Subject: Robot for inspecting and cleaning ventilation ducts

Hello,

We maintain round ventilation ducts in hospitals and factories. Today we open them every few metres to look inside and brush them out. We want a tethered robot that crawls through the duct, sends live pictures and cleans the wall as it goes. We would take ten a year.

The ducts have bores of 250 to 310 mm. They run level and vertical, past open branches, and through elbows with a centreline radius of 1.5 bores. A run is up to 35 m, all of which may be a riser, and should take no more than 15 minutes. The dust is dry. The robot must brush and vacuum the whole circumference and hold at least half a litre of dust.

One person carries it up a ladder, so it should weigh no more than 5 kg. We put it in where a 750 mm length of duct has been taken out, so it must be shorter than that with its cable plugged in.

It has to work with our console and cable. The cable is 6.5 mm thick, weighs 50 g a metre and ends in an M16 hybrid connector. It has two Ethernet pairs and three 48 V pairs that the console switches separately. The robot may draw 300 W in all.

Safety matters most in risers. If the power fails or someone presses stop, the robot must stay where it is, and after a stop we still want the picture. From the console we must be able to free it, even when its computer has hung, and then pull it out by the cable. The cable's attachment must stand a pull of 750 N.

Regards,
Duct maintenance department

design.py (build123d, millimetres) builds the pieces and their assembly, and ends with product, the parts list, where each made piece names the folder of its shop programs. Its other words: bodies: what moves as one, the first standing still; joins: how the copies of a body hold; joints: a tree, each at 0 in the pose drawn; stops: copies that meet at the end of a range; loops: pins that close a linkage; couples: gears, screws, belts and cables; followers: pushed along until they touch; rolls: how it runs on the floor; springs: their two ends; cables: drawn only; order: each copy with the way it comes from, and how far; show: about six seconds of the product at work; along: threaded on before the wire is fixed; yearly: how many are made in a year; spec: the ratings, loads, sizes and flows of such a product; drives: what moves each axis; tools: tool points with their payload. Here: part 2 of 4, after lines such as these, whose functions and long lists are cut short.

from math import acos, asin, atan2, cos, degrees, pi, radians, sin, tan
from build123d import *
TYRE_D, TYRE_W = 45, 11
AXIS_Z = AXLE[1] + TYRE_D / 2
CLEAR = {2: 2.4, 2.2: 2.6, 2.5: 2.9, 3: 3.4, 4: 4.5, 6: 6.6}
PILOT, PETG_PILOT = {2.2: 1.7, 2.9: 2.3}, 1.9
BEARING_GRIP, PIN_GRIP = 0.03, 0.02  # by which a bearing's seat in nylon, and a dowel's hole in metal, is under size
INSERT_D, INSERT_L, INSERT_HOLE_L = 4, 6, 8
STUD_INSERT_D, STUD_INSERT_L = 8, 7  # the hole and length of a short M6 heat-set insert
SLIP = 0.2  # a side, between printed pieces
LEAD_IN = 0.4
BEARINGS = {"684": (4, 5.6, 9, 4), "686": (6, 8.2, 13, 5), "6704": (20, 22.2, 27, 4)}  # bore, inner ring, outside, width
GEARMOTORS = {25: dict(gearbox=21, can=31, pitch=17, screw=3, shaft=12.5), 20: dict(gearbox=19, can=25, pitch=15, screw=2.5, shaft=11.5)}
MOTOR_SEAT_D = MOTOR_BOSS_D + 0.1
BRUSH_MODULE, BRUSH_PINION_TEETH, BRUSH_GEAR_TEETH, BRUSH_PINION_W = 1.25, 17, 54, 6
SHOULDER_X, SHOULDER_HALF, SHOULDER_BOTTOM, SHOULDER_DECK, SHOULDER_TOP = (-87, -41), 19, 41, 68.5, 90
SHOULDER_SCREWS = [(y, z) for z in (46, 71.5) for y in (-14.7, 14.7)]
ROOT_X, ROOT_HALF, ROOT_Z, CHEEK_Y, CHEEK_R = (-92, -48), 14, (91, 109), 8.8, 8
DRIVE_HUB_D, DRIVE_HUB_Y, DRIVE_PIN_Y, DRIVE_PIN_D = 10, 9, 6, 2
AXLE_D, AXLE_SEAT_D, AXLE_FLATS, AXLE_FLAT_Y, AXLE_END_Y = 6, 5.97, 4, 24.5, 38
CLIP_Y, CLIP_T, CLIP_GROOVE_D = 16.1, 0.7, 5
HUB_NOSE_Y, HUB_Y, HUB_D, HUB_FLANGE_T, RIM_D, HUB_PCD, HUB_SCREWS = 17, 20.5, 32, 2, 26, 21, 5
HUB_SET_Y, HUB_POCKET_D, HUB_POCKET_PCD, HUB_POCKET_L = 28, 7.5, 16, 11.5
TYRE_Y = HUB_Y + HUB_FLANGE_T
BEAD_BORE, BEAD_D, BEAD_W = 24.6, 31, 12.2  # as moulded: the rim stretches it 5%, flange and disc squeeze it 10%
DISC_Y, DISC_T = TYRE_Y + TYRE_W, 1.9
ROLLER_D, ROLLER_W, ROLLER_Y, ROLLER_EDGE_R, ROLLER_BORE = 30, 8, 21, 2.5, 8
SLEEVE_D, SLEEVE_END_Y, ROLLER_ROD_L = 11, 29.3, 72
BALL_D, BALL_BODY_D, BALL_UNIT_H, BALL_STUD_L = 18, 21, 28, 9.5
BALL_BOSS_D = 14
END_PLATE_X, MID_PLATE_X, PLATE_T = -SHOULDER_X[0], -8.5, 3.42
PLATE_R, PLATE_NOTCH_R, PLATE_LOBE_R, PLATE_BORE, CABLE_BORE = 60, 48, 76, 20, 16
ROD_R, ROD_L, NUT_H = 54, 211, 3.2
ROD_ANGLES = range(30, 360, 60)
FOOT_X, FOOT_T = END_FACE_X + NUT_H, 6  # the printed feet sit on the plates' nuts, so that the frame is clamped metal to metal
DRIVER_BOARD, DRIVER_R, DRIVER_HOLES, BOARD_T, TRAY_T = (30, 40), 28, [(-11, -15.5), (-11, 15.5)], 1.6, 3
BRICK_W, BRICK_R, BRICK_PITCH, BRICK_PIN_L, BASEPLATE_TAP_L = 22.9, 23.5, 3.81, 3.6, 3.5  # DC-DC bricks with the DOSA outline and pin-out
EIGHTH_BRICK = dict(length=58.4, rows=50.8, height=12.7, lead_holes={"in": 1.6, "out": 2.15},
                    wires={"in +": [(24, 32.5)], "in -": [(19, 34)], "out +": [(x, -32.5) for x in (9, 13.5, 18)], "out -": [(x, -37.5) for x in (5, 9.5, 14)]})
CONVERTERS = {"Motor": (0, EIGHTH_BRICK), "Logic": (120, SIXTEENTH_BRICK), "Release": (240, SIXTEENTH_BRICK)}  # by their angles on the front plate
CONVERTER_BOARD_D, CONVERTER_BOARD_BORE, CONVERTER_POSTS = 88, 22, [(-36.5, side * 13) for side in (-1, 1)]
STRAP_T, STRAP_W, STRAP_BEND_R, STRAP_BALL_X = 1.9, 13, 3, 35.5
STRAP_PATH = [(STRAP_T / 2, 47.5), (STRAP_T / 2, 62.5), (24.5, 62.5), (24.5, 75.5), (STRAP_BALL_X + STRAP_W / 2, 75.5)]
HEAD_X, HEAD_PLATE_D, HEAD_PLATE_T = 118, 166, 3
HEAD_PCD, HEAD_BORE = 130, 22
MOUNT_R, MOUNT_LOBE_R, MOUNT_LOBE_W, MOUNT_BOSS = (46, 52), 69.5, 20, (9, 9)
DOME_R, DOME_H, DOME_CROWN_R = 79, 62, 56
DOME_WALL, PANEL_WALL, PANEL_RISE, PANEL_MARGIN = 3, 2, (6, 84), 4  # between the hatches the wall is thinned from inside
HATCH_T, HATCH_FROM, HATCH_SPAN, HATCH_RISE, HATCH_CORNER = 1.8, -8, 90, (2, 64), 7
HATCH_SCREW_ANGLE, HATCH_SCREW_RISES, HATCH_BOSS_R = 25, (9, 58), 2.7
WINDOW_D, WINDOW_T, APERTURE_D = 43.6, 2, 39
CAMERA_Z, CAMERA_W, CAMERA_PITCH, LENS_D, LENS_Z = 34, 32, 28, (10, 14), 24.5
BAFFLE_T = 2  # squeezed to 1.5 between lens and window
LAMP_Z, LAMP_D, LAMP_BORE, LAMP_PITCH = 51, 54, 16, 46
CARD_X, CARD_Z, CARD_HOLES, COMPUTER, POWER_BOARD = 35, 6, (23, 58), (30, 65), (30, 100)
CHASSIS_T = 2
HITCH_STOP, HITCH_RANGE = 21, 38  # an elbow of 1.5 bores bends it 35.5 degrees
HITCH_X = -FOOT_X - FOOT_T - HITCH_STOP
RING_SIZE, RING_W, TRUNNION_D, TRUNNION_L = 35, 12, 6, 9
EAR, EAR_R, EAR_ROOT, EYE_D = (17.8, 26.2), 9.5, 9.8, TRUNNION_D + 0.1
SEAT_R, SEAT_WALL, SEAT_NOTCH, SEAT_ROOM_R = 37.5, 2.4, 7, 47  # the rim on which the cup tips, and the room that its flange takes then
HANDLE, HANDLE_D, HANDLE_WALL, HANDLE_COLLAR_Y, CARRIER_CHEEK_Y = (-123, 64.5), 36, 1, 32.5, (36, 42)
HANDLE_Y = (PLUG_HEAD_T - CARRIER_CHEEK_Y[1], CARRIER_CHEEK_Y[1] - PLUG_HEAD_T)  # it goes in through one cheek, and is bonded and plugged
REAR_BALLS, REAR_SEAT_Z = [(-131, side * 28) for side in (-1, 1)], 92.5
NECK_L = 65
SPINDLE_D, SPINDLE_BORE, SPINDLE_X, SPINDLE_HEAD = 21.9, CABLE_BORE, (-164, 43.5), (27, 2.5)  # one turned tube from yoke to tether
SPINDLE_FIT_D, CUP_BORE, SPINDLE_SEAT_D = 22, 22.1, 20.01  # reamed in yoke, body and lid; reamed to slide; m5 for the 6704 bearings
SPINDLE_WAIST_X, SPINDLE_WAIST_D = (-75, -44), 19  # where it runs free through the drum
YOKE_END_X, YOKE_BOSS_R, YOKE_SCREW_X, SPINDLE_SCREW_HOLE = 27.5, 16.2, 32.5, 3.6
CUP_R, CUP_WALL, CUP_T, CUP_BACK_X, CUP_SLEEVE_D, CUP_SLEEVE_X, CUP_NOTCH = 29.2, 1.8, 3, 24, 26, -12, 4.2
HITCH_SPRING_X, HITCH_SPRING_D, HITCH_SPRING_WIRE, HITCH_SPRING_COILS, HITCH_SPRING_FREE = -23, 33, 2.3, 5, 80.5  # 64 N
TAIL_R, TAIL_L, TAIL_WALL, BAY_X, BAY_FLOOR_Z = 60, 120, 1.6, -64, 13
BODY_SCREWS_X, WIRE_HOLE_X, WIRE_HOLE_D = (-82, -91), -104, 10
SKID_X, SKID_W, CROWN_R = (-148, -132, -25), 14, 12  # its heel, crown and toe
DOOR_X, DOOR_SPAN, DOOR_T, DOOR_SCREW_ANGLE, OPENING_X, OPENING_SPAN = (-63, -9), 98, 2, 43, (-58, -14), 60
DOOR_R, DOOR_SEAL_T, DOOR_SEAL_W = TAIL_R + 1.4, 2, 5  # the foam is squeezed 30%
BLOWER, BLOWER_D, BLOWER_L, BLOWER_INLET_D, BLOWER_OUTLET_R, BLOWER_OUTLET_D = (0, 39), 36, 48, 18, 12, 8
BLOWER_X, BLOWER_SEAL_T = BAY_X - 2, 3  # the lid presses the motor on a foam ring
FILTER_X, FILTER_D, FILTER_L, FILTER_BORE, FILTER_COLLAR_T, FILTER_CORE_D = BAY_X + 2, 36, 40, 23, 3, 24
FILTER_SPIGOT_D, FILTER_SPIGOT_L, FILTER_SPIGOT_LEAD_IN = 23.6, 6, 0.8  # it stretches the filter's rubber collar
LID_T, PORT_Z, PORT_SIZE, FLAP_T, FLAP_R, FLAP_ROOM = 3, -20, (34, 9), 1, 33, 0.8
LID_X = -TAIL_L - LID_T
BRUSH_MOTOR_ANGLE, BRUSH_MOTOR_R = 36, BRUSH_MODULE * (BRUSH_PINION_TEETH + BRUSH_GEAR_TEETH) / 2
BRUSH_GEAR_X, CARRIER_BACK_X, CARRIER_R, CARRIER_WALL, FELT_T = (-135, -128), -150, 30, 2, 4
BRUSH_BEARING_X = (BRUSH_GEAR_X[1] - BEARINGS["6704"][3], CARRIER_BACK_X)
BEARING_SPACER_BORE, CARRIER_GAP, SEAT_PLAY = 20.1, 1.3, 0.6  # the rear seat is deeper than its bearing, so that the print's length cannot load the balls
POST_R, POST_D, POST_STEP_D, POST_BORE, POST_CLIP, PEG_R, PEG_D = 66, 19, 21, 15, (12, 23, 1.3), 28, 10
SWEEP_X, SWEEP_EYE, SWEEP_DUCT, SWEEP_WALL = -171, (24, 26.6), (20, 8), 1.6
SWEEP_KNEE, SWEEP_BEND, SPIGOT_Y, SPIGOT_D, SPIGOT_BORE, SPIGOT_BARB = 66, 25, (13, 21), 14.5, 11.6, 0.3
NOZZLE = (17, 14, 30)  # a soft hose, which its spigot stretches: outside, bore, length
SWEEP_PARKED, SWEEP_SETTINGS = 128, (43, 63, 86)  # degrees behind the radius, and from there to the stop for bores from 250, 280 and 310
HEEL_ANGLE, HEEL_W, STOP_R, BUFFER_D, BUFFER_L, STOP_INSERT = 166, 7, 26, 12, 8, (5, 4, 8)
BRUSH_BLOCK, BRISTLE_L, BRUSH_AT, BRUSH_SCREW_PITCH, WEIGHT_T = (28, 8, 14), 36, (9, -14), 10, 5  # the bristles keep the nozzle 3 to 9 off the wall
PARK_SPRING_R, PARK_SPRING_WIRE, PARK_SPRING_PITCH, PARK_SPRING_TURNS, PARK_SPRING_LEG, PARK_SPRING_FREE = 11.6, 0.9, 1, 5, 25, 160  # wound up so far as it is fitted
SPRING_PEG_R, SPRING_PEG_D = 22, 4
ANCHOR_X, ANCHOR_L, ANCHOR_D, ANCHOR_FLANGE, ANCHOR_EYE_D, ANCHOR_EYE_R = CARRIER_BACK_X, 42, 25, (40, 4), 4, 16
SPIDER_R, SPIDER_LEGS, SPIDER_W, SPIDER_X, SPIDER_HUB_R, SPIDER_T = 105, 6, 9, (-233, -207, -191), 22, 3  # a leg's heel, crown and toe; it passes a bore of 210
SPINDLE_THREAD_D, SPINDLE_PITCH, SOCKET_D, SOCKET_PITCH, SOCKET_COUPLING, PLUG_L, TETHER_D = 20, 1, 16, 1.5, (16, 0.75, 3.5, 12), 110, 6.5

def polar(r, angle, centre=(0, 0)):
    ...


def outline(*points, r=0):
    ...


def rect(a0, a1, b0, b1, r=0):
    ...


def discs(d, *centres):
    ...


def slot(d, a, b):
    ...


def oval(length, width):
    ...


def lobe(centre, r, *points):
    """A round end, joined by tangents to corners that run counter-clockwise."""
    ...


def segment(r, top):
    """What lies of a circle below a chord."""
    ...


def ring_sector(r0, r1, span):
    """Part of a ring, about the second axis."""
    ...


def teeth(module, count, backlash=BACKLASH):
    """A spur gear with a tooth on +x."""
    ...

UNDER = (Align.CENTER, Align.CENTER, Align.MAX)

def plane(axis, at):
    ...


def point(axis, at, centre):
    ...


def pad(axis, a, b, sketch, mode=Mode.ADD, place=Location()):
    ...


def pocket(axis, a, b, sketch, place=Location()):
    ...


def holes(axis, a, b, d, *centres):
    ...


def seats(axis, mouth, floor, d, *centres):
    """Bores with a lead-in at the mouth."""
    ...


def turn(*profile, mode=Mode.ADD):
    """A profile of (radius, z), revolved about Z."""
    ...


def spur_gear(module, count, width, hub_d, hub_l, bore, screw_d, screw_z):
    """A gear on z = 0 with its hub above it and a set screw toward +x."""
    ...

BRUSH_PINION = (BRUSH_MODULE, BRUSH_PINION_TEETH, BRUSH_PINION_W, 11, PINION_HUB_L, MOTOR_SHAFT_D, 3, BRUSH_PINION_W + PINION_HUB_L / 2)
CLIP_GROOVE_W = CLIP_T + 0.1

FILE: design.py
AXLE_HALF = [(AXLE_D / 2, CLIP_Y), (CLIP_GROOVE_D / 2, CLIP_Y), (CLIP_GROOVE_D / 2, CLIP_Y + CLIP_GROOVE_W), (AXLE_SEAT_D / 2, CLIP_Y + CLIP_GROOVE_W),
             (AXLE_SEAT_D / 2, AXLE_END_Y - LEAD_IN), (AXLE_SEAT_D / 2 - LEAD_IN, AXLE_END_Y), (0, AXLE_END_Y)]


def make_axle():
    with BuildPart() as axle:
        turn(*((r, -z) for r, z in reversed(AXLE_HALF)), *AXLE_HALF)
        for end in (-1, 1):
            for side in (-1, 1):
                pocket("Z", end * AXLE_FLAT_Y, end * AXLE_END_Y, rect(-AXLE_D, AXLE_D, side * AXLE_FLATS / 2, side * AXLE_D))
        holes("Y", -AXLE_D, AXLE_D, DRIVE_PIN_D - PIN_GRIP, (0, DRIVE_PIN_Y))
    return axle.part


HUB_NOSE_D, HUB_TAP_L = 9, 5.5
HUB_HOLES = [polar(HUB_PCD / 2, 360 * k / HUB_SCREWS) for k in range(HUB_SCREWS)]
HUB_POCKETS = [polar(HUB_POCKET_PCD / 2, 360 * (k + 0.5) / HUB_SCREWS) for k in range(HUB_SCREWS) if k != 1]
HUB = [(AXLE_D / 2, HUB_NOSE_Y + LEAD_IN), (AXLE_D / 2 + LEAD_IN, HUB_NOSE_Y), (HUB_NOSE_D / 2, HUB_NOSE_Y), (HUB_NOSE_D / 2, HUB_Y), (HUB_D / 2 - 0.3, HUB_Y), (HUB_D / 2, HUB_Y + 0.3), (HUB_D / 2, TYRE_Y),
       (RIM_D / 2, TYRE_Y), (RIM_D / 2, DISC_Y - 0.5), (RIM_D / 2 - 0.5, DISC_Y), (AXLE_D / 2, DISC_Y)]


def make_hub():
    with BuildPart() as hub:
        turn(*HUB)
        holes("Z", DISC_Y - HUB_TAP_L, DISC_Y, 2, *HUB_HOLES)
        holes("Z", DISC_Y - HUB_TAP_L - 1.5, DISC_Y, 1.6, *HUB_HOLES)
        holes("Z", DISC_Y - HUB_POCKET_L, DISC_Y, HUB_POCKET_D, *HUB_POCKETS)
        holes("Y", 0, RIM_D / 2, 3, (0, HUB_SET_Y))
    return hub.part


def disc_outline():
    with BuildSketch() as flatted:
        Circle(AXLE_D / 2 + 0.1)
        Rectangle(2 * AXLE_D, AXLE_FLATS + 0.2, mode=Mode.INTERSECT)
    with BuildSketch() as disc:
        Circle(HUB_D / 2)
        add(flatted.sketch, mode=Mode.SUBTRACT)
        add(discs(CLEAR[2], *HUB_HOLES), mode=Mode.SUBTRACT)
    return disc.sketch


def make_hub_disc():
    with BuildPart() as disc:
        extrude(disc_outline(), DISC_T)
    return disc.part


def make_tyre():
    crown_r = TYRE_D / 2 - TYRE_W / 2
    flank = [(crown_r, TYRE_W / 2), (BEAD_D / 2, BEAD_W / 2), (BEAD_BORE / 2, BEAD_W / 2)]
    with BuildPart() as tyre:
        with BuildSketch(Plane.XZ):
            with BuildLine():
                Polyline(*flank, *((r, -z) for r, z in reversed(flank)))
                ThreePointArc((crown_r, -TYRE_W / 2), (TYRE_D / 2, 0), (crown_r, TYRE_W / 2))
            make_face()
        revolve(axis=Axis.Z)
    return tyre.part


def make_roller():
    with BuildPart() as roller:
        pad("Z", 0, ROLLER_W, discs(ROLLER_D))
        fillet(roller.edges().filter_by(GeomType.CIRCLE), ROLLER_EDGE_R)
        seats("Z", ROLLER_W, 0, ROLLER_BORE)
    return roller.part


SLEEVE_BORE, SLEEVE_JOURNAL_D = 6.1, ROLLER_BORE - 0.1
ROLLER_SLEEVE = [(SLEEVE_BORE / 2, ROOT_HALF), (SLEEVE_D / 2, ROOT_HALF), (SLEEVE_D / 2, ROLLER_Y - 0.1), (SLEEVE_JOURNAL_D / 2, ROLLER_Y - 0.1),
                 (SLEEVE_JOURNAL_D / 2, SLEEVE_END_Y - 0.2), (SLEEVE_JOURNAL_D / 2 - 0.2, SLEEVE_END_Y), (SLEEVE_BORE / 2, SLEEVE_END_Y)]


def make_roller_sleeve():
    with BuildPart() as sleeve:
        turn(*ROLLER_SLEEVE)
    return sleeve.part


# ---- Frame. Plates and boards have x toward a shoulder.
BASEPLATE_HOLES = [(-2 * side * BRICK_PITCH, side * EIGHTH_BRICK["rows"] / 2) for side in (-1, 1)]
BRICK_SCREWS = [(BRICK_R + x, y) for x, y in BASEPLATE_HOLES]
BOARD_HOLES = [polar(y, angle + 90, polar(DRIVER_R + x, angle)) for angle in range(0, 360, 60) for x, y in DRIVER_HOLES]


def plate_outline():
    """Six corners for the rods, with notches between them for the folded arms."""
    corners = [p for a in ROD_ANGLES for p in (polar(PLATE_R + 0.5, a - 6), polar(PLATE_R + 0.5, a + 6), polar(PLATE_NOTCH_R / cos(radians(20)), a + 10), polar(PLATE_NOTCH_R / cos(radians(20)), a + 50))]
    with BuildSketch() as plate:
        add(outline(*corners, r=2))
        Circle(PLATE_BORE / 2, mode=Mode.SUBTRACT)
        add(discs(CLEAR[4], *(polar(ROD_R, a) for a in ROD_ANGLES)), mode=Mode.SUBTRACT)
    return plate.sketch


def end_plate_outline():
    with BuildSketch() as plate:
        add(plate_outline())
        with PolarLocations(0, 3):
            add(outline((SHOULDER_BOTTOM, -SHOULDER_HALF - 4), (PLATE_LOBE_R - 15, -SHOULDER_HALF), (PLATE_LOBE_R, -SHOULDER_HALF), (PLATE_LOBE_R, SHOULDER_HALF),
                        (PLATE_LOBE_R - 15, SHOULDER_HALF), (SHOULDER_BOTTOM, SHOULDER_HALF + 4), r=2))
            add(discs(CLEAR[3], *((z, y) for y, z in SHOULDER_SCREWS)), mode=Mode.SUBTRACT)
        add(discs(CLEAR[3], *BRICK_SCREWS), mode=Mode.SUBTRACT)
    return plate.sketch


def make_end_plate():
    with BuildPart() as plate:
        extrude(end_plate_outline(), PLATE_T)
        holes("Z", 0, PLATE_T, 3, *CONVERTER_POSTS)
    return plate.part


def middle_plate_outline():
    with BuildSketch() as plate:
        add(plate_outline())
        with PolarLocations(33.5, 6):
            Circle(10.5, mode=Mode.SUBTRACT)
    return plate.sketch


def make_middle_plate():
    with BuildPart() as plate:
        extrude(middle_plate_outline(), PLATE_T)
        holes("Z", 0, PLATE_T, 3, *BOARD_HOLES)
    return plate.part


def make_driver_board():
    w, length = DRIVER_BOARD
    with BuildPart() as board:
        pad("Z", 0, BOARD_T, rect(-w / 2, w / 2, -length / 2, length / 2))
        holes("Z", 0, BOARD_T, 3.2, *DRIVER_HOLES)
    return board.part


def brick_pins(brick):
    """Place and diameter of pins 1 to 8, which run clockwise seen from the pins' side: in +, on/off, in -, out -, sense -, trim, sense +, out +."""
    row = brick["rows"] / 2
    return [((k * BRICK_PITCH, row), 1) for k in (-2, 0, 2)] + [((k * BRICK_PITCH, -row), 1.5 if abs(k) == 2 else 1) for k in (2, 1, 0, -1, -2)]


def swung(angle, x, y):
    return polar(y, angle + 90, polar(x, angle))


def pin_holes(name):
    """A converter's holes in the board, with their diameters."""
    angle, brick = CONVERTERS[name]
    return [(swung(angle, BRICK_R + x, y), d + 0.3) for (x, y), d in brick_pins(brick)]


def wire_holes(name, pole):
    angle, brick = CONVERTERS[name]
    return [swung(angle, *p) for p in brick["wires"][pole]]


def make_converter_board():
    """The three bricks are soldered under it; the largest lies with its baseplate on the front plate, which cools it."""
    with BuildPart() as board:
        pad("Z", 0, BOARD_T, discs(CONVERTER_BOARD_D))
        holes("Z", 0, BOARD_T, CONVERTER_BOARD_BORE)
        holes("Z", 0, BOARD_T, 3.2, *CONVERTER_POSTS)
        for name, (_, brick) in CONVERTERS.items():
            for centre, d in pin_holes(name):
                holes("Z", 0, BOARD_T, d, centre)
            for pole in brick["wires"]:
                holes("Z", 0, BOARD_T, brick["lead_holes"][pole.split()[0]], *wire_holes(name, pole))
    return board.part


def tray_outline():
    """It bears the board's rim, so that the plugs can be pushed home."""
    (w, length), rim = DRIVER_BOARD, 2.5
    with BuildSketch() as tray:
        RectangleRounded(w, length, 1)
        RectangleRounded(w - 2 * rim, length - 2 * rim, 1, mode=Mode.SUBTRACT)
        add(discs(7.5, *DRIVER_HOLES))
        add(discs(CLEAR[3], *DRIVER_HOLES), mode=Mode.SUBTRACT)
    return tray.sketch


def make_board_tray():
    with BuildPart() as tray:
        extrude(tray_outline(), TRAY_T)
    return tray.part


def bent_strip(path, thickness, radius):
    """The section of a strip along a path, bent to an inside radius."""
    with BuildSketch() as section:
        with BuildLine():
            FilletPolyline(*path, radius=radius + thickness / 2)
        trace(line_width=thickness)
    return section.sketch


def make_ball_strap():
    with BuildPart() as strap:
        pad("Z", -STRAP_W / 2, STRAP_W / 2, bent_strip(STRAP_PATH, STRAP_T, STRAP_BEND_R))
        holes("X", 0, STRAP_T, CLEAR[4], (ROD_R, 0))
        holes("Y", STRAP_PATH[-1][1] - STRAP_T, STRAP_PATH[-1][1] + STRAP_T, CLEAR[6], (STRAP_BALL_X, 0))
    return strap.part


# ---- Head
HEAD_SCREWS = [polar(HEAD_PCD / 2, a) for a in ROD_ANGLES]
PLATE_SCREWS, DOME_SCREWS = HEAD_SCREWS[0::2], HEAD_SCREWS[1::2]
LAMP_HOLES = [(0, side * LAMP_PITCH / 2) for side in (-1, 1)]
CAMERA_HOLES = [(x * CAMERA_PITCH / 2, y * CAMERA_PITCH / 2) for x in (-1, 1) for y in (-1, 1)]
CARD_SCREWS = [(x * CARD_HOLES[0] / 2, y * CARD_HOLES[1] / 2) for x in (-1, 1) for y in (-1, 1)]
MOUNT_Z = (FOOT_X - HEAD_X, -HEAD_PLATE_T - MOUNT_BOSS[1])
DOME_CROWN = (DOME_R - DOME_CROWN_R, DOME_H - DOME_CROWN_R)


KEY_WAY_D = 6.5  # leaves the shoulders' screws in reach


def make_head_mount():
    """One of three, each on two rods, between the shoulders. One boss takes a screw of the plate, the other passes one of the dome."""
    (z0, z1), (inner, outer), half = MOUNT_Z, MOUNT_R, MOUNT_LOBE_W / 2
    angles, nut_room_d, (key_y, key_r) = ROD_ANGLES[:2], 11.5, SHOULDER_SCREWS[1]
    rods = [polar(ROD_R, angle) for angle in angles]
    with BuildPart() as mount:
        pad("Z", z0, z1, discs(2 * outer))
        pad("Z", z0, z1, outline((0, 0), *(polar(2 * outer, angle) for angle in angles)), Mode.INTERSECT)
        for angle in angles:
            pad("Z", z0, z1, Rot(0, 0, angle) * rect(inner - 3, MOUNT_LOBE_R, -half, half, 4))
        holes("Z", z0, z1, 2 * inner)
        holes("Z", z0 + FOOT_T, z1, nut_room_d, *rods)
        holes("Z", z0, z1, CLEAR[4], *rods)
        pad("Z", z1, -HEAD_PLATE_T, discs(MOUNT_BOSS[0], *HEAD_SCREWS[:2]))
        holes("Z", -HEAD_PLATE_T - INSERT_HOLE_L, -HEAD_PLATE_T, INSERT_D, PLATE_SCREWS[0])
        holes("Z", z0, -HEAD_PLATE_T, CLEAR[3], DOME_SCREWS[0])
        holes("Z", z0, z1, KEY_WAY_D, (key_r, key_y), polar(key_y, 30, polar(key_r, 120)))
    return mount.part


def head_plate_outline():
    with BuildSketch() as plate:
        Circle(HEAD_PLATE_D / 2)
        Circle(HEAD_BORE / 2, mode=Mode.SUBTRACT)
        add(discs(CLEAR[3], *HEAD_SCREWS, *LAMP_HOLES), mode=Mode.SUBTRACT)
        with PolarLocations(43, 6, 30):  # they let warm air out of the dome
            Circle(12, mode=Mode.SUBTRACT)
    return plate.sketch


def make_head_plate():
    with BuildPart() as plate:
        extrude(head_plate_outline(), HEAD_PLATE_T)
    return plate.part


def dome_section(depth):
    """Half the dome's section, at a depth under its skin."""
    with BuildSketch() as section:
        add(rect(0, DOME_R - depth, 0, DOME_H - depth))
        fillet(section.vertices().sort_by_distance((DOME_R, DOME_H, 0))[0], DOME_CROWN_R - depth)
    return Plane.XZ * section.sketch


def dome_patch(depths, rise, start, span, corner):
    """A piece of the dome's wall between two depths, two angles of rise and two meridians, its corners cut off."""
    outer, inner = (DOME_CROWN_R - depth for depth in depths)
    with BuildPart() as patch:
        with BuildSketch(Plane.XZ.rotated((0, 0, start))):
            with BuildLine():
                arcs = [CenterArc(DOME_CROWN, r, rise[0], rise[1] - rise[0]) for r in (outer, inner)]
                for end in (0, 1):
                    Line(arcs[0] @ end, arcs[1] @ end)
            make_face()
        revolve(axis=Axis.Z, revolution_arc=span)
        chamfer(patch.edges().filter_by(GeomType.LINE).filter_by(lambda e: abs(e.length - outer + inner) < 0.01), corner)
    return patch.part


def hatch_screws(depth, hatches=(0, 180)):
    """The places of the hatches' screws at a depth under the skin, looking outward."""
    return [Rot(0, 0, turned + HATCH_SCREW_ANGLE) * Pos(DOME_CROWN[0], 0, DOME_CROWN[1]) * Rot(0, 90 - rise, 0) * Pos(0, 0, DOME_CROWN_R - depth) for turned in hatches for rise in HATCH_SCREW_RISES]


def make_dome():
    boss_d, boss_h, gap, ledge = 9, 9, 0.3, 4
    with BuildPart() as dome:
        revolve(dome_section(0), Axis.Z)
        revolve(dome_section(DOME_WALL), Axis.Z, mode=Mode.SUBTRACT)
        for angle in ROD_ANGLES:
            pad("Z", 0, boss_h, slot(boss_d, polar(HEAD_PCD / 2, angle), polar(DOME_R - DOME_WALL - 3, angle)))
        with Locations(*hatch_screws(HATCH_T + 0.5)):
            Cone(2.5, 6.5, 7.5, align=UNDER)
        for turned in (0, 180):
            start = HATCH_FROM + turned
            add(dome_patch((-1, HATCH_T), (HATCH_RISE[0] - gap, HATCH_RISE[1] + gap), start - gap, HATCH_SPAN + 2 * gap, HATCH_CORNER), mode=Mode.SUBTRACT)
            add(dome_patch((1, DOME_WALL + 1), (HATCH_SCREW_RISES[0] + ledge + 1, HATCH_SCREW_RISES[1] - ledge - 1), start + ledge, HATCH_SPAN - 2 * ledge, HATCH_CORNER), mode=Mode.SUBTRACT)
            add(dome_patch((PANEL_WALL, DOME_WALL + 1), PANEL_RISE, start + HATCH_SPAN + PANEL_MARGIN, 180 - HATCH_SPAN - 2 * PANEL_MARGIN, HATCH_CORNER), mode=Mode.SUBTRACT)
        with Locations(*hatch_screws(0)):
            Cone(HATCH_BOSS_R + gap, HATCH_BOSS_R + gap + 2 * HATCH_T, 2 * HATCH_T, align=UNDER, mode=Mode.SUBTRACT)
            Cylinder(PILOT[2.2] / 2, 11, align=UNDER, mode=Mode.SUBTRACT)
        holes("Z", 0, INSERT_HOLE_L - 1, INSERT_D, *DOME_SCREWS)
        seats("Z", 0, 4, 5.5 + 2 * SLIP, *PLATE_SCREWS)  # the heads of the plate's screws are the dome's pilots
        holes("Z", DOME_H - DOME_WALL, DOME_H, APERTURE_D)
        holes("Z", DOME_H - WINDOW_T, DOME_H, WINDOW_D + 2 * SLIP)
    return dome.part


def make_hatch():
    with BuildPart() as hatch:
        add(dome_patch((0, HATCH_T), HATCH_RISE, HATCH_FROM, HATCH_SPAN, HATCH_CORNER))
        with Locations(*hatch_screws(HATCH_T - 0.5, hatches=[0])):
            Cone(HATCH_BOSS_R, HATCH_BOSS_R + HATCH_T + 0.5, HATCH_T + 0.5, align=UNDER)
        with Locations(*hatch_screws(0, hatches=[0])):
            Cylinder(2.3, 2 * HATCH_T, mode=Mode.SUBTRACT)  # the heads lie flush
            Cylinder(CLEAR[2.2] / 2, 6 * HATCH_T, mode=Mode.SUBTRACT)
    return hatch.part


def make_window():
    with BuildPart() as window:
        pad("Z", 0, WINDOW_T, discs(WINDOW_D))
    return window.part


def baffle_outline():
    return discs(LENS_D[1]) - discs(LENS_D[0])


def make_lens_baffle():
    """It keeps the lamps' reflection in the window out of the lens."""
    with BuildPart() as baffle:
        extrude(baffle_outline(), BAFFLE_T)
    return baffle.part


def make_head_chassis():
    base_t, post_d, pillar_d = CHASSIS_T, 6, 7
    card_posts = [(side * CARD_X + x, y) for side in (-1, 1) for x, y in CARD_SCREWS]
    with BuildPart() as chassis:
        for side in (-1, 1):
            y = side * CARD_HOLES[1] / 2
            pad("Z", 0, base_t, slot(post_d + 2, (-CARD_X - CARD_HOLES[0] / 2, y), (CARD_X + CARD_HOLES[0] / 2, y)))
            for x in (-CAMERA_PITCH / 2, CAMERA_PITCH / 2):
                pad("Z", 0, CAMERA_Z - 3, slot(2.4, (x, side * CAMERA_PITCH / 2), (0, side * LAMP_PITCH / 2)))
        pad("Z", 0, base_t, rect(-CAMERA_W / 2 - 2, CAMERA_W / 2 + 2, -CARD_HOLES[1] / 2, CARD_HOLES[1] / 2))
        pad("Z", 0, CARD_Z, discs(post_d - 1, *card_posts))
        pad("Z", 0, CAMERA_Z, discs(post_d, *CAMERA_HOLES))
        pad("Z", 0, LAMP_Z, discs(pillar_d, *LAMP_HOLES))
        holes("Z", 0, base_t, HEAD_BORE)
        holes("Z", 0, CARD_Z, PILOT[2.2], *card_posts)
        holes("Z", CAMERA_Z - 6, CAMERA_Z, PILOT[2.2], *CAMERA_HOLES)
        holes("Z", LAMP_Z - 6, LAMP_Z, PILOT[2.2], *LAMP_HOLES)
        holes("Z", 0, 8, PILOT[2.9], *LAMP_HOLES)
    return chassis.part


def make_lamp_board():
    with BuildPart() as board:
        pad("Z", 0, BOARD_T, discs(LAMP_D))
        holes("Z", 0, BOARD_T, LAMP_BORE)
        holes("Z", 0, BOARD_T, 2.7, *LAMP_HOLES)
    return board.part


def make_power_board():
    w, length = POWER_BOARD
    with BuildPart() as board:
        pad("Z", 0, BOARD_T, rect(-w / 2, w / 2, -length / 2, length / 2))
        holes("Z", 0, BOARD_T, 2.7, *CARD_SCREWS)
    return board.part


# ---- Rear carrier and hitch
CARRIER_RODS = (60, 120, 240, 300)


def hitch_ears():
    """Two ears on the Y axis, rooted at +x. Their tips are coned, and land on the other fork's face at the end of the swing, whichever way it goes."""
    with BuildPart() as ears:
        for side in (-1, 1):
            pad("Y", side * EAR[0], side * EAR[1], lobe((0, 0), EAR_R, (HITCH_STOP, -EAR_ROOT), (HITCH_STOP, EAR_ROOT)))
            seats("Y", side * EAR[1], side * EAR[0], EYE_D)
        revolve(Rot(0, 0, -HITCH_RANGE) * rect(-HITCH_STOP - 5, -HITCH_STOP, 0, EAR[1]), Axis.X, mode=Mode.SUBTRACT)
    return ears.part

def make_rear_carrier():
    x0, x1, (y0, y1), (ball_x, ball_y) = -FOOT_X - FOOT_T, -FOOT_X, CARRIER_CHEEK_Y, REAR_BALLS[1]
    top, heel, collar_r, boss_z, (key_y, key_r) = 58, -22, HANDLE_D / 2 + 3.5, REAR_SEAT_Z - BALL_STUD_L, SHOULDER_SCREWS[0]
    half = [(19, -30), (19, -54), (34, -54), (34, -40), (y1, heel), (y1, top), (20, top), (17, 30)]
    key_way = polar(key_y, -60, polar(key_r, 30))
    with BuildPart() as carrier:
        pad("X", x0, x1, outline(*half, *((-y, z) for y, z in reversed(half)), r=3))
        for side in (-1, 1):
            pad("Y", side * y0, side * y1, lobe(HANDLE, collar_r, (x0, 2), (x1, 2), (x1, top - 3)))
        holes("X", HITCH_X - NECK_L, HITCH_X + SEAT_NOTCH, 2 * SEAT_ROOM_R)
        pad("X", HITCH_X, x1, discs(2 * SEAT_R))
        holes("X", HITCH_X, x0, 2 * (SEAT_R - SEAT_WALL))
        pocket("Y", -SEAT_R, SEAT_R, slot(2 * SEAT_NOTCH, (HITCH_X, 0), (HITCH_X + SEAT_NOTCH, 0)))  # for the trunnions' screws
        add(Pos(HITCH_X, 0, 0) * hitch_ears())
        for side in (-1, 1):
            pad("Y", side * HANDLE_COLLAR_Y, side * y0, discs(2 * collar_r, HANDLE))
            pad("X", ball_x - BALL_BOSS_D / 2, ball_x + BALL_BOSS_D / 2,
                outline(*[(side * y, z) for y, z in ((ball_y, boss_z), (HANDLE_COLLAR_Y, boss_z), (HANDLE_COLLAR_Y, 76), (y1, 76), (y1, 86), (y0, REAR_SEAT_Z), (ball_y, REAR_SEAT_Z))][::side]))
            holes("X", x0, x1, KEY_WAY_D, (side * key_way[0], key_way[1]))
        seats("Y", y1, HANDLE_Y[0], HANDLE_D + 2 * SLIP, HANDLE)
        pad("Z", boss_z, REAR_SEAT_Z, discs(BALL_BOSS_D, *REAR_BALLS))
        holes("Z", boss_z, REAR_SEAT_Z, STUD_INSERT_D, *REAR_BALLS)
        seats("X", x0, x1, PLATE_BORE)
        holes("X", x0, x1, CLEAR[4], *(polar(ROD_R, angle) for angle in CARRIER_RODS))
    return carrier.part


def make_handle():
    """The cross tube braces the carrier's cheeks under their balls. The robot is carried with a hand under two arms."""
    with BuildPart() as handle:
        pad("Z", *HANDLE_Y, discs(HANDLE_D))
        holes("Z", *HANDLE_Y, HANDLE_D - 2 * HANDLE_WALL)
    return handle.part


def make_hitch_ring():
    half = RING_SIZE / 2
    with BuildPart() as ring:
        pad("Z", -RING_W / 2, RING_W / 2, rect(-half, half, -half, half))
        holes("Z", -RING_W, RING_W, PLATE_BORE)
        for axis in "XY":
            holes(axis, -half, half, 4)
    return ring.part


# ---- Cleaner
def make_hitch_yoke():
    face_x, plate = NECK_L - HITCH_STOP, [(EAR_ROOT, -EAR[1]), (23, -9), (23, 9), (EAR_ROOT, EAR[1])]
    with BuildPart() as yoke:
        pad("X", face_x - FOOT_T, face_x, outline(*plate, *((-y, -z) for y, z in plate)))
        pad("X", YOKE_END_X, face_x, rect(-YOKE_BOSS_R, YOKE_BOSS_R, -14, 14, 9))
        add(Pos(NECK_L, 0, 0) * Rot(90, 0, 180) * hitch_ears())
        seats("X", face_x, -SPINDLE_NECK, SPINDLE_HEAD[0] + 3 * SLIP)
        seats("X", -SPINDLE_NECK, YOKE_END_X, SPINDLE_FIT_D)
        holes("Y", -YOKE_BOSS_R, YOKE_BOSS_R, SPINDLE_SCREW_HOLE, (YOKE_SCREW_X, 0))
    return yoke.part


def make_hitch_cup():
    """Its spring presses it flat on the carrier's rim, and so holds the cleaner in line until 2.4 N m tip it."""
    with BuildPart() as cup:
        pad("X", CUP_BACK_X, NECK_L, discs(2 * (CUP_R + CUP_WALL)))
        pad("X", NECK_L - CUP_T, NECK_L, discs(2 * (SEAT_R + 1)))
        holes("X", CUP_BACK_X + CUP_T, NECK_L, 2 * CUP_R)
        pad("X", CUP_SLEEVE_X, CUP_BACK_X, discs(CUP_SLEEVE_D))
        pad("X", CUP_BACK_X - 3, CUP_BACK_X, discs(HITCH_SPRING_D - 2 * HITCH_SPRING_WIRE - 0.6))
        seats("X", CUP_BACK_X + CUP_T, CUP_SLEEVE_X, CUP_BORE)
        holes("Y", -SEAT_R - 1, SEAT_R + 1, 2 * CUP_NOTCH, (NECK_L, 0))  # for the trunnions' screws
    return cup.part


def make_hitch_spring():
    return make_ring(HITCH_SPRING_D, HITCH_SPRING_D - 2 * HITCH_SPRING_WIRE, 0, CUP_BACK_X - HITCH_SPRING_X)


# The spindle has z rearward from the body's front wall, and x up. Its head bears on the yoke; four screws in its wall hold yoke and body to it.
SPINDLE_ENDS, SPINDLE_SHOULDER, SPINDLE_PILOT_D, SPINDLE_PILOT_L, SPINDLE_THREAD_L = (-SPINDLE_X[1], -SPINDLE_X[0]), -BRUSH_GEAR_X[1], 18.6, 4, 12
SPINDLE_NECK = SPINDLE_ENDS[0] + SPINDLE_HEAD[1]
SPINDLE_NOSE = [(SPINDLE_PILOT_D / 2, SPINDLE_ENDS[1]), (SPINDLE_PILOT_D / 2, SPINDLE_ENDS[1] - SPINDLE_PILOT_L), (SPINDLE_THREAD_D / 2, SPINDLE_ENDS[1] - SPINDLE_PILOT_L - 0.7),
                (SPINDLE_THREAD_D / 2, -CARRIER_BACK_X + 1), (SPINDLE_SEAT_D / 2, -CARRIER_BACK_X), (SPINDLE_SEAT_D / 2, SPINDLE_SHOULDER), (SPINDLE_D / 2 - 0.1, SPINDLE_SHOULDER), (SPINDLE_D / 2, SPINDLE_SHOULDER - LEAD_IN)]
SPINDLE_TOP = [(SPINDLE_D / 2, SPINDLE_NECK), (SPINDLE_HEAD[0] / 2, SPINDLE_NECK), (SPINDLE_HEAD[0] / 2, SPINDLE_ENDS[0])]
SPINDLE_MOUTH = [(SPINDLE_BORE / 2 + 1, SPINDLE_ENDS[0]), (SPINDLE_BORE / 2, SPINDLE_ENDS[0] + 1)]


def make_spindle():
    """It guides the cup, carries body and brush, passes the cables, and takes the tether's pull to the hitch."""
    with BuildPart() as spindle:
        turn(*SPINDLE_NOSE, *SPINDLE_TOP, *SPINDLE_MOUTH, (SPINDLE_BORE / 2, SPINDLE_ENDS[1]))
        pocket("Z", *(-x for x in SPINDLE_WAIST_X), discs(SPINDLE_D + 1) - discs(SPINDLE_WAIST_D))
        holes("Y", -SPINDLE_D, SPINDLE_D, 3, (0, -YOKE_SCREW_X))
        holes("X", 0, SPINDLE_D, 3, *((0, -x) for x in BODY_SCREWS_X))
        holes("X", 0, SPINDLE_D, WIRE_HOLE_D, (0, -WIRE_HOLE_X))
    return spindle.part


BEARING_SPACER_L = BRUSH_BEARING_X[0] - BRUSH_BEARING_X[1] - BEARINGS["6704"][3]


def make_bearing_spacer():
    """The anchor clamps it and both inner rings against the spindle's shoulder."""
    with BuildPart() as spacer:
        pad("Z", 0, BEARING_SPACER_L, discs(BEARINGS["6704"][1]))
        holes("Z", 0, BEARING_SPACER_L, BEARING_SPACER_BORE)
    return spacer.part


LID_SCREWS = [*(polar(TAIL_R - 5, angle) for angle in (16, 60, 120, 164)), *(polar(42, angle) for angle in (235, 305))]
BRUSH_MOTOR_AT = polar(BRUSH_MOTOR_R, BRUSH_MOTOR_ANGLE)
DOOR_MID_X, DOOR_FACE_R = sum(DOOR_X) / 2, DOOR_R + DOOR_T


def door_screws(r):
    """The places of the door's screws at a radius, looking outward."""
    return [Rot(side * DOOR_SCREW_ANGLE, 0, 0) * Pos(DOOR_MID_X, 0, r) for side in (-1, 1)]


def fin(crown, corners, width, rim_t, web_t):
    """A fin of I-section along +y, whose rim is a ramp both ways from its crown."""
    side = lobe((crown[0], crown[1] - CROWN_R), CROWN_R, *corners)
    with BuildSketch() as rim:
        add(side)
        offset(amount=-rim_t, mode=Mode.SUBTRACT)
    with BuildPart() as blade:
        pad("Z", -width / 2, width / 2, rim.sketch)
        pad("Z", -web_t / 2, web_t / 2, side)
    return blade.part


def skid():
    """On a bench it is the cleaner's foot. Its crown stands back over the gear, where an elbow's walls pass it on either side."""
    heel, crown, toe = SKID_X
    with BuildPart() as foot:
        add(fin((crown, AXIS_Z), [(heel, AXIS_Z - 9), (1 - TAIL_L, TAIL_R - 1), (toe, TAIL_R - 1)], SKID_W, 2.4, 2))
        pocket("Z", -SKID_W, SKID_W, outline((crown + 2, AXIS_Z - 14), (10 - TAIL_L, TAIL_R + 8), (toe - 35, TAIL_R + 8), r=4))
    return foot.part


def make_tail_body():
    """A drum for 0.75 litres of dust, with a dry bay for both motors over its rear half."""
    inside_r, end_t, sleeve_x, nose_x, nose_r = TAIL_R - TAIL_WALL, 2, CUP_SLEEVE_X - CUP_BACK_X - 0.5, DOOR_X[1], 40
    bay, over_floor = (rect(-TAIL_R, TAIL_R, z, TAIL_R) for z in (BAY_FLOOR_Z - TAIL_WALL, BAY_FLOOR_Z))
    with BuildPart() as body:
        revolve(outline((-TAIL_L, 0), (0, 0), (0, nose_r), (nose_x, TAIL_R), (-TAIL_L, TAIL_R)), Axis.X)  # its nose is coned, to pass the carrier's collars
        revolve(outline((end_t - TAIL_L, 0), (-end_t, 0), (-end_t, nose_r), (nose_x - 1.2, inside_r), (end_t - TAIL_L, inside_r)), Axis.X, mode=Mode.SUBTRACT)
        pad("X", -TAIL_L, FILTER_X, discs(2 * TAIL_R - 1) & bay)
        pocket("X", -TAIL_L, BAY_X, discs(2 * inside_r) & over_floor)
        # The front wall is sunk in for the hitch's spring and the cup's sleeve.
        pad("X", HITCH_SPRING_X - 3, 0, discs(HITCH_SPRING_D + 1.5 + 2 * TAIL_WALL))
        pad("X", sleeve_x - 5, 0, discs(CUP_SLEEVE_D + 1 + 2 * TAIL_WALL))
        seats("X", 0, HITCH_SPRING_X, HITCH_SPRING_D + 1.5)
        holes("X", sleeve_x, 0, CUP_SLEEVE_D + 1)
        pad("X", -TAIL_L, BODY_SCREWS_X[0] + 5, discs(SPINDLE_FIT_D + 3.6) + rect(-7, 7, 0, BAY_FLOOR_Z))
        pad("Z", 0, YOKE_BOSS_R, slot(9, *((x, 0) for x in BODY_SCREWS_X)))
        seats("X", sleeve_x, -TAIL_L, SPINDLE_FIT_D)
        holes("Z", 0, YOKE_BOSS_R, SPINDLE_SCREW_HOLE, *((x, 0) for x in BODY_SCREWS_X))
        holes("Z", 0, BAY_FLOOR_Z, WIRE_HOLE_D, (WIRE_HOLE_X, 0))
        # Air comes in by the port, drops its dust, passes filter and vacuum motor, and leaves over the brush motor by the vents.
        holes("X", -TAIL_L, FLAP_ROOM - TAIL_L, 2 * (FLAP_R + SLIP))
        pad("X", FLAP_ROOM - TAIL_L, FLAP_ROOM + end_t - TAIL_L, segment(FLAP_R + 2, BAY_FLOOR_Z) - discs(SPINDLE_FIT_D))
        pocket("X", -TAIL_L, 6 - TAIL_L, Pos(0, PORT_Z - 0.5) * rect(-PORT_SIZE[0] / 2 - 3, PORT_SIZE[0] / 2 + 3, -PORT_SIZE[1] / 2 - 2.5, PORT_SIZE[1] / 2 + 2.9))
        pad("X", BAY_X, FILTER_X + FILTER_SPIGOT_L, discs(FILTER_SPIGOT_D, BLOWER))
        chamfer(body.faces().sort_by_distance(point("X", FILTER_X + FILTER_SPIGOT_L, BLOWER))[0].edges(), FILTER_SPIGOT_LEAD_IN)
        pad("X", BAY_X - 10, BAY_X, discs(BLOWER_D + 4, BLOWER))
        seats("X", BAY_X - 10, BAY_X, BLOWER_D + 2 * SLIP, BLOWER)
        holes("X", BAY_X, FILTER_X + FILTER_SPIGOT_L, BLOWER_INLET_D + 1, BLOWER)
        for angle in (-48, -41, -34, -27, 0, 34, 41, 48):  # the middle one passes the spindle's screws and their key
            pocket("Z", inside_r - 0.1, TAIL_R + 1, slot(4 if angle else KEY_WAY_D, (-100, 0), (-78, 0)), Rot(angle, 0, 0))
        pocket("X", *OPENING_X, ring_sector(inside_r - 1, TAIL_R + 1, OPENING_SPAN))
        with Locations(*door_screws(TAIL_R)):
            Cylinder(4.5, INSERT_HOLE_L + 1.5, align=UNDER)
            Cylinder(INSERT_D / 2, INSERT_HOLE_L, align=UNDER, mode=Mode.SUBTRACT)
        pad("X", -TAIL_L, INSERT_HOLE_L + 1.5 - TAIL_L, discs(9, *LID_SCREWS))
        holes("X", -TAIL_L, INSERT_HOLE_L - TAIL_L, INSERT_D, *LID_SCREWS)
        add(Rot(-90, 0, 0) * skid())
    return body.part


def make_dust_door():
    with BuildPart() as door:
        pad("X", *DOOR_X, ring_sector(DOOR_R, DOOR_FACE_R, DOOR_SPAN))
        with Locations(*door_screws(DOOR_FACE_R)):
            Cylinder(4.5, DOOR_FACE_R - TAIL_R, align=UNDER)
            Cylinder(CLEAR[3] / 2, DOOR_FACE_R - TAIL_R, align=UNDER, mode=Mode.SUBTRACT)
    return door.part


def make_door_seal():
    grow = degrees(2 * DOOR_SEAL_W / TAIL_R)
    with BuildPart() as seal:
        pad("X", OPENING_X[0] - DOOR_SEAL_W, OPENING_X[1] + DOOR_SEAL_W, ring_sector(TAIL_R, TAIL_R + DOOR_SEAL_T, OPENING_SPAN + grow))
        pocket("X", *OPENING_X, ring_sector(TAIL_R - 1, TAIL_R + 2 * DOOR_SEAL_T, OPENING_SPAN))
    return seal.part


def blower_seal_outline():
    return discs(BLOWER_D - 2) - discs(BLOWER_INLET_D + 4)


def make_blower_seal():
    with BuildPart() as seal:
        extrude(blower_seal_outline(), BLOWER_SEAL_T)
    return seal.part


def flap_outline():
    """A gasket with a tongue: suction lifts it off the port, and it keeps the dust in when the motor stops."""
    half, tip, root, slit = PORT_SIZE[0] / 2 + 1.5, PORT_Z + PORT_SIZE[1] / 2 + 1.2, PORT_Z - PORT_SIZE[1] / 2 - 1, 1
    with BuildSketch() as flap:
        add(segment(FLAP_R, BAY_FLOOR_Z))
        Circle(SPINDLE_D / 2 + SLIP, mode=Mode.SUBTRACT)
        add(rect(-half - slit, half + slit, root, tip + slit) - rect(-half, half, root - 1, tip), mode=Mode.SUBTRACT)
    return flap.sketch


def make_dust_flap():
    with BuildPart() as flap:
        extrude(flap_outline(), FLAP_T)
    return flap.part


def felt_outline():
    return discs(2 * (CARRIER_R + FELT_T)) - discs(2 * CARRIER_R)


def make_felt_ring():
    """It seals the turning carrier to the lid."""
    with BuildPart() as felt:
        extrude(felt_outline(), FELT_T)
    return felt.part


BRUSH_PINION_X = BRUSH_GEAR_X[0] + 0.5


def make_tail_lid():
    gearmotor, guard_x, guard_wall, blower_end = GEARMOTORS[25], BRUSH_GEAR_X[0], 1.6, BLOWER_X - BLOWER_L
    gear_room, pinion_room = (BRUSH_MODULE * (count + 2) + 2.5 for count in (BRUSH_GEAR_TEETH, BRUSH_PINION_TEETH))
    rooms = ((gear_room, (0, 0)), (pinion_room, BRUSH_MOTOR_AT))
    with BuildPart() as lid:
        pad("X", LID_X, -TAIL_L, discs(2 * TAIL_R) & rect(-TAIL_R, TAIL_R, BAY_FLOOR_Z - 4, TAIL_R))
        for screw in LID_SCREWS[-2:]:
            pad("X", LID_X, -TAIL_L, slot(10, (0, 0), screw))
        for d, centre in rooms:
            pad("X", guard_x, -TAIL_L, discs(d + 2 * guard_wall, centre))
        for d, centre in rooms:
            holes("X", guard_x, LID_X, d, centre)
        pad("X", LID_X - LID_T, LID_X, discs(SPINDLE_FIT_D + 4))
        # A blade presses the vacuum motor on its seal, and keys it by two of its outlets.
        pad("X", -TAIL_L, blower_end, Pos(*BLOWER) * rect(-1, 1, -BLOWER_D / 2 + 1, BLOWER_D / 2 - 1))
        for side in (-1, 1):
            pad("X", blower_end, blower_end + 3, Pos(BLOWER[0], BLOWER[1] + side * BLOWER_OUTLET_R) * rect(-1, 1, -BLOWER_OUTLET_D / 2 + 0.4, BLOWER_OUTLET_D / 2 - 0.4))
        seats("X", -TAIL_L, guard_x, SPINDLE_FIT_D)
        seats("X", -TAIL_L, LID_X, MOTOR_SEAT_D, BRUSH_MOTOR_AT)
        pocket("X", LID_X, -TAIL_L, Pos(0, PORT_Z) * oval(*PORT_SIZE))
        holes("X", LID_X, -TAIL_L, CLEAR[3], *LID_SCREWS, *(polar(side * gearmotor["pitch"] / 2, BRUSH_MOTOR_ANGLE + 90, BRUSH_MOTOR_AT) for side in (-1, 1)))
        pocket("Y", BRUSH_MOTOR_R, TAIL_R + 1, discs(3.5, (BRUSH_PINION_X + BRUSH_PINION[-1], 0)), Rot(BRUSH_MOTOR_ANGLE, 0, 0))  # for the key to the pinion's set screw
    return lid.part


# Each brush arm turns on a hollow post. Parked, it lies on a peg, which also bears its spring's leg.
# Over a branch or at the pipe's mouth its heel lands on a rubber buffer, which is set so that only nozzle and bristles pass the line of the wall.
SWEEP_HALF = SWEEP_DUCT[1] / 2 + SWEEP_WALL
PEG_ANGLE = -SWEEP_PARKED - degrees(asin((SWEEP_HALF + PEG_D / 2) / PEG_R))
POST_STEP_X, POST_END_X = SWEEP_X + SWEEP_EYE[1] / 2 + SLIP, SWEEP_X - SWEEP_EYE[1] / 2 - SLIP
STOP_ANGLES = [setting - SWEEP_PARKED + HEEL_ANGLE + 2 * degrees(asin((HEEL_W + BUFFER_D) / 4 / STOP_R)) for setting in SWEEP_SETTINGS]
STOP_HOLES = [polar(STOP_R, angle) for angle in STOP_ANGLES]


def make_brush_carrier():
    """A gear on a hollow cross beam, which brings the air of both arms to the ring of room round its hub."""
    back, (gear_back, gear_front), (_, _, bearing_d, bearing_w), (groove_d, _, clip_t) = CARRIER_BACK_X, BRUSH_GEAR_X, BEARINGS["6704"], POST_CLIP
    beam_front, rim_front, window_span = gear_back - 1, LID_X - CARRIER_GAP, SWEEP_SETTINGS[-1] + 50
    peg, quadrant_x = polar(PEG_R, PEG_ANGLE), back + STOP_INSERT[2] + 1
    with BuildPart() as post:
        pad("X", POST_STEP_X, back, discs(POST_STEP_D))
        pad("X", POST_END_X, back, discs(POST_D))
        chamfer(post.faces().sort_by(Axis.X)[0].edges(), LEAD_IN)
        pad("X", POST_END_X - clip_t - 0.1, POST_END_X, discs(groove_d))
        pad("X", POST_END_X - clip_t - 2.1, POST_END_X - clip_t - 0.1, discs(groove_d + 3))
        pad("X", SWEEP_X + 3, back, discs(PEG_D, peg))
        pad("X", back, beam_front, lobe(peg, PEG_D / 2 + 1, (peg[0] + PEG_D, 0), (peg[0] - PEG_D, 0)))
        pad("X", back, quadrant_x, outline((0, 0), *STOP_HOLES, (-STOP_R - 5, 0)) + slot(10, (0, 0), STOP_HOLES[0]) + [slot(10, a, b) for a, b in zip(STOP_HOLES, STOP_HOLES[1:] + [(-STOP_R, 0)])])
        holes("X", back, quadrant_x, STOP_INSERT[0], *STOP_HOLES)
        pad("X", back, beam_front, slot(POST_STEP_D, (-POST_R, 0), (0, 0)))
        holes("X", SWEEP_X - SWEEP_DUCT[0] / 2, back + CARRIER_WALL, POST_BORE)
        pocket("X", SWEEP_X - SWEEP_DUCT[0] / 2, SWEEP_X + SWEEP_DUCT[0] / 2, Rot(0, 0, SWEEP_SETTINGS[-1] / 2 - SWEEP_PARKED - 90) * ring_sector(1, POST_D, window_span))
    with BuildPart() as carrier:
        pad("X", gear_back, gear_front, Rot(0, 0, BRUSH_MOTOR_ANGLE) * teeth(BRUSH_MODULE, BRUSH_GEAR_TEETH, 0.25))
        pad("X", back, rim_front, discs(2 * CARRIER_R))
        with Locations(*(Rot(angle, 0, 0) * Pos(0, POST_R, 0) for angle in (0, 180))):
            add(post.part)
        holes("X", back + CARRIER_WALL, rim_front, 2 * (CARRIER_R - CARRIER_WALL))
        pocket("X", back + CARRIER_WALL, beam_front - SWEEP_WALL, slot(POST_STEP_D - 2 * SWEEP_WALL, (-POST_R, 0), (POST_R, 0)))
        pad("X", back, gear_front, discs(bearing_d + 5))
        holes("X", back, gear_front, bearing_d - 2)
        seats("X", gear_front, gear_front - bearing_w, bearing_d - BEARING_GRIP)
        seats("X", back, back + bearing_w + SEAT_PLAY, bearing_d - BEARING_GRIP)
    return carrier.part


SWEEP_HEAD = Pos(0, SWEEP_KNEE, 0) * Rot(SWEEP_BEND, 0, 0)
BRUSH_SCREWS = [(side * BRUSH_SCREW_PITCH / 2, BRUSH_AT[0]) for side in (-1, 1)]
WEIGHT_Z = BRUSH_AT[1] - BRUSH_BLOCK[1] / 2


def make_brush_arm():
    """A suction tube along +y that leads toward +z, and ends in a barbed spigot for its nozzle; its brush trails the nozzle, and skirts it."""
    (width, height), (eye_d, eye_l), (root, tip), knee_r, taper_l = SWEEP_DUCT, SWEEP_EYE, SPIGOT_Y, 15, 8
    path, half, bore = [(0, 0), (SWEEP_KNEE, 0), polar(root - taper_l, SWEEP_BEND, (SWEEP_KNEE, 0))], width / 2 + SWEEP_WALL, SPIGOT_BORE
    heel, face = polar(STOP_R, HEEL_ANGLE), BRUSH_AT[1] + BRUSH_BLOCK[1] / 2
    section = lambda y, sketch: SWEEP_HEAD * (plane("Y", y) * sketch)
    with BuildPart() as arm:
        pad("X", -half, half, bent_strip(path, 2 * SWEEP_HALF, knee_r))
        pad("X", -eye_l / 2, eye_l / 2, discs(eye_d))
        pad("X", 3, half, slot(HEEL_W, (0, 0), heel))
        pad("X", half, CARRIER_BACK_X - 2 - SWEEP_X, discs(HEEL_W, heel))
        pad("X", half, eye_l / 2 + 3, discs(SPRING_PEG_D, (SPRING_PEG_R, 0)))
        pad("Y", BRUSH_AT[0] - BRUSH_BLOCK[2] / 2, root, rect(-half, half, face, 0), place=SWEEP_HEAD)
        loft([section(root - taper_l, rect(-half, half, -SWEEP_HALF, SWEEP_HALF)), section(root, rect(-half, half, -NOZZLE[0] / 2, NOZZLE[0] / 2))])
        loft([section(y, discs(d)) for y, d in ((root, SPIGOT_D), (tip - 4, SPIGOT_D), (tip - 3.5, SPIGOT_D + 2 * SPIGOT_BARB), (tip, NOZZLE[1] - LEAD_IN))], ruled=True)
        pocket("X", -width / 2, width / 2, bent_strip(path, height, knee_r + SWEEP_WALL))
        loft([section(root - taper_l, rect(-width / 2, width / 2, -height / 2, height / 2)), section(root - 1.5, rect(-bore / 2 - 1, bore / 2 + 1, -bore / 2 - 0.2, bore / 2 + 0.2))], mode=Mode.SUBTRACT)
        pocket("Y", root - 2, tip, discs(bore), SWEEP_HEAD)
        seats("X", eye_l / 2, -eye_l / 2, POST_D + 2 * SLIP)
        pocket("Z", face, 0, discs(PILOT[2.9], *BRUSH_SCREWS), SWEEP_HEAD)
    return arm.part


def make_brush_weight():
    """It clamps the brush, and its 15 g fling the arm out."""
    length, _, high = BRUSH_BLOCK
    with BuildPart() as weight:
        pad("Z", 0, WEIGHT_T, rect(-length / 2, length / 2, -high / 2, high / 2))
        holes("Z", 0, WEIGHT_T, CLEAR[3], *((x, 0) for x, _ in BRUSH_SCREWS))
    return weight.part


# The parking spring has z rearward. Its first leg lies on the carrier's peg, its second on the arm's.
PARK_SPRING_START = PEG_ANGLE + degrees(acos((PARK_SPRING_R + (PARK_SPRING_WIRE + PEG_D) / 2) / PEG_R))
PARK_SPRING_END = -SWEEP_PARKED - degrees(acos((PARK_SPRING_R + (PARK_SPRING_WIRE + SPRING_PEG_D) / 2) / SPRING_PEG_R))
PARK_SPRING_WRAP = 360 * PARK_SPRING_TURNS + (PARK_SPRING_END - PARK_SPRING_START) % 360
PARK_SPRING_X, PARK_SPRING_L = CARRIER_BACK_X - 0.8, PARK_SPRING_PITCH * PARK_SPRING_WRAP / 360
PARK_SPRING_LEGS = [[(*polar(reach, side * 90 - angle, polar(PARK_SPRING_R, -angle)), z) for reach in (0, PARK_SPRING_LEG)] for side, angle, z in ((1, PARK_SPRING_START, 0), (-1, PARK_SPRING_END, PARK_SPRING_L))]


def make_park_spring():
    r = PARK_SPRING_WIRE / 2
    with BuildPart() as spring:
        add(make_ring(2 * (PARK_SPRING_R + r + 0.02), 2 * (PARK_SPRING_R - r - 0.02), -r - 0.02, PARK_SPRING_L + r + 0.02))
        for root, tip in PARK_SPRING_LEGS:
            with Locations(Plane(root, z_dir=Vector(tip) - Vector(root))):
                Cylinder(r, PARK_SPRING_LEG, align=(Align.CENTER, Align.CENTER, Align.MIN))
    return spring.part


ANCHOR_STEP, ANCHOR_MOUTH, ANCHOR_NOSE_D = ANCHOR_L - 10, (SPINDLE_THREAD_D + 0.2, 3), BEARINGS["6704"][1]
ANCHOR_SCREW_Z = ANCHOR_X - SPINDLE_X[0] - SPINDLE_PILOT_L / 2
ANCHOR_EYES, SPIDER_SCREWS = [(0, side * ANCHOR_EYE_R) for side in (-1, 1)], [polar(ANCHOR_EYE_R, angle) for angle in (0, 120, 240)]
ANCHOR = [(0, 0), (ANCHOR_NOSE_D / 2, 0), (ANCHOR_NOSE_D / 2, 1), (ANCHOR_D / 2, 2.4), (ANCHOR_D / 2, ANCHOR_L - ANCHOR_FLANGE[1]), (ANCHOR_FLANGE[0] / 2, ANCHOR_L - ANCHOR_FLANGE[1]),
          (ANCHOR_FLANGE[0] / 2, ANCHOR_L), (0, ANCHOR_L)]


def make_tether_anchor():
    """It screws on the spindle and clamps the inner rings of the brush's bearings; a set screw locks it. It holds the spider and the tether's socket."""
    with BuildPart() as anchor:
        turn(*ANCHOR)
        holes("Z", 0, ANCHOR_MOUTH[1], ANCHOR_MOUTH[0])
        holes("Z", 0, SPINDLE_THREAD_L, SPINDLE_THREAD_D)  # M20 x 1
        holes("Z", 0, ANCHOR_STEP, SPINDLE_THREAD_D - SPINDLE_PITCH)
        holes("Z", ANCHOR_STEP, ANCHOR_L, SOCKET_D)  # M16 x 1.5
        holes("X", 0, ANCHOR_D, 2.5, (0, ANCHOR_SCREW_Z))
        holes("Z", ANCHOR_L - ANCHOR_FLANGE[1], ANCHOR_L, ANCHOR_EYE_D, *ANCHOR_EYES)  # for a pin spanner, and then for the cords of the tether's grip
        holes("Z", ANCHOR_L - ANCHOR_FLANGE[1], ANCHOR_L, 3, *SPIDER_SCREWS)
    return anchor.part


def make_tail_spider():
    """Its legs stand behind the brushes, and take an elbow's outer wall at any roll, so that the brushes run clear of it. It has the anchor's frame."""
    heel, crown, toe = SPIDER_X
    hub_r, wall, pilot_l, knee, waist = SPIDER_HUB_R, 1.8, 3, SPIDER_R - 12, 68
    leg = fin((crown, SPIDER_R), [(heel, knee), (crown, waist), (crown, hub_r - 2), (toe, hub_r - 2), (toe, knee)], SPIDER_W, 1.6, 1.4)
    with BuildPart() as spider:
        pad("Z", ANCHOR_L - pilot_l, ANCHOR_X - crown, discs(2 * hub_r))
        with PolarLocations(0, SPIDER_LEGS):
            add(Pos(0, 0, ANCHOR_X) * Rot(0, 90, 0) * leg)
        seats("Z", ANCHOR_L - pilot_l, ANCHOR_L, ANCHOR_FLANGE[0] + 2 * SLIP)
        holes("Z", ANCHOR_L + SPIDER_T, ANCHOR_X - crown, 2 * (hub_r - wall))
        holes("Z", ANCHOR_L, ANCHOR_L + SPIDER_T, 23)
        holes("Z", ANCHOR_L, ANCHOR_L + SPIDER_T, CLEAR[3], *SPIDER_SCREWS)
        holes("Z", ANCHOR_L, ANCHOR_L + SPIDER_T, ANCHOR_EYE_D + 2, *ANCHOR_EYES)
    return spider.part


def make_brush_pinion():
    return spur_gear(*BRUSH_PINION)


# ---- Bought parts
def key_socket(across, z0, z1):
    with BuildSketch() as socket:
        RegularPolygon(across / 2, 6, major_radius=False)
    pocket("Z", z0, z1, socket.sketch)


def make_cap_screw(length):
    """ISO 4762 M3."""
    with BuildPart() as screw:
        turn((0, -length), (1.14, -length), (1.5, 0.36 - length), (1.5, 0), (2.75, 0), (2.75, 2.7), (2.48, 3), (0, 3))
        key_socket(2.5, 1.35, 3)
    return screw.part


def make_button_screw(length):
    """ISO 7380 M4."""
    with BuildPart() as screw:
        turn((0, -length), (1.55, -length), (2, 0.48 - length), (2, 0), (3.8, 0), (3.8, 0.33), (3.45, 0.88), (1.55, 2.2), (0, 2.2))
        key_socket(2.5, 0.9, 2.2)
    return screw.part
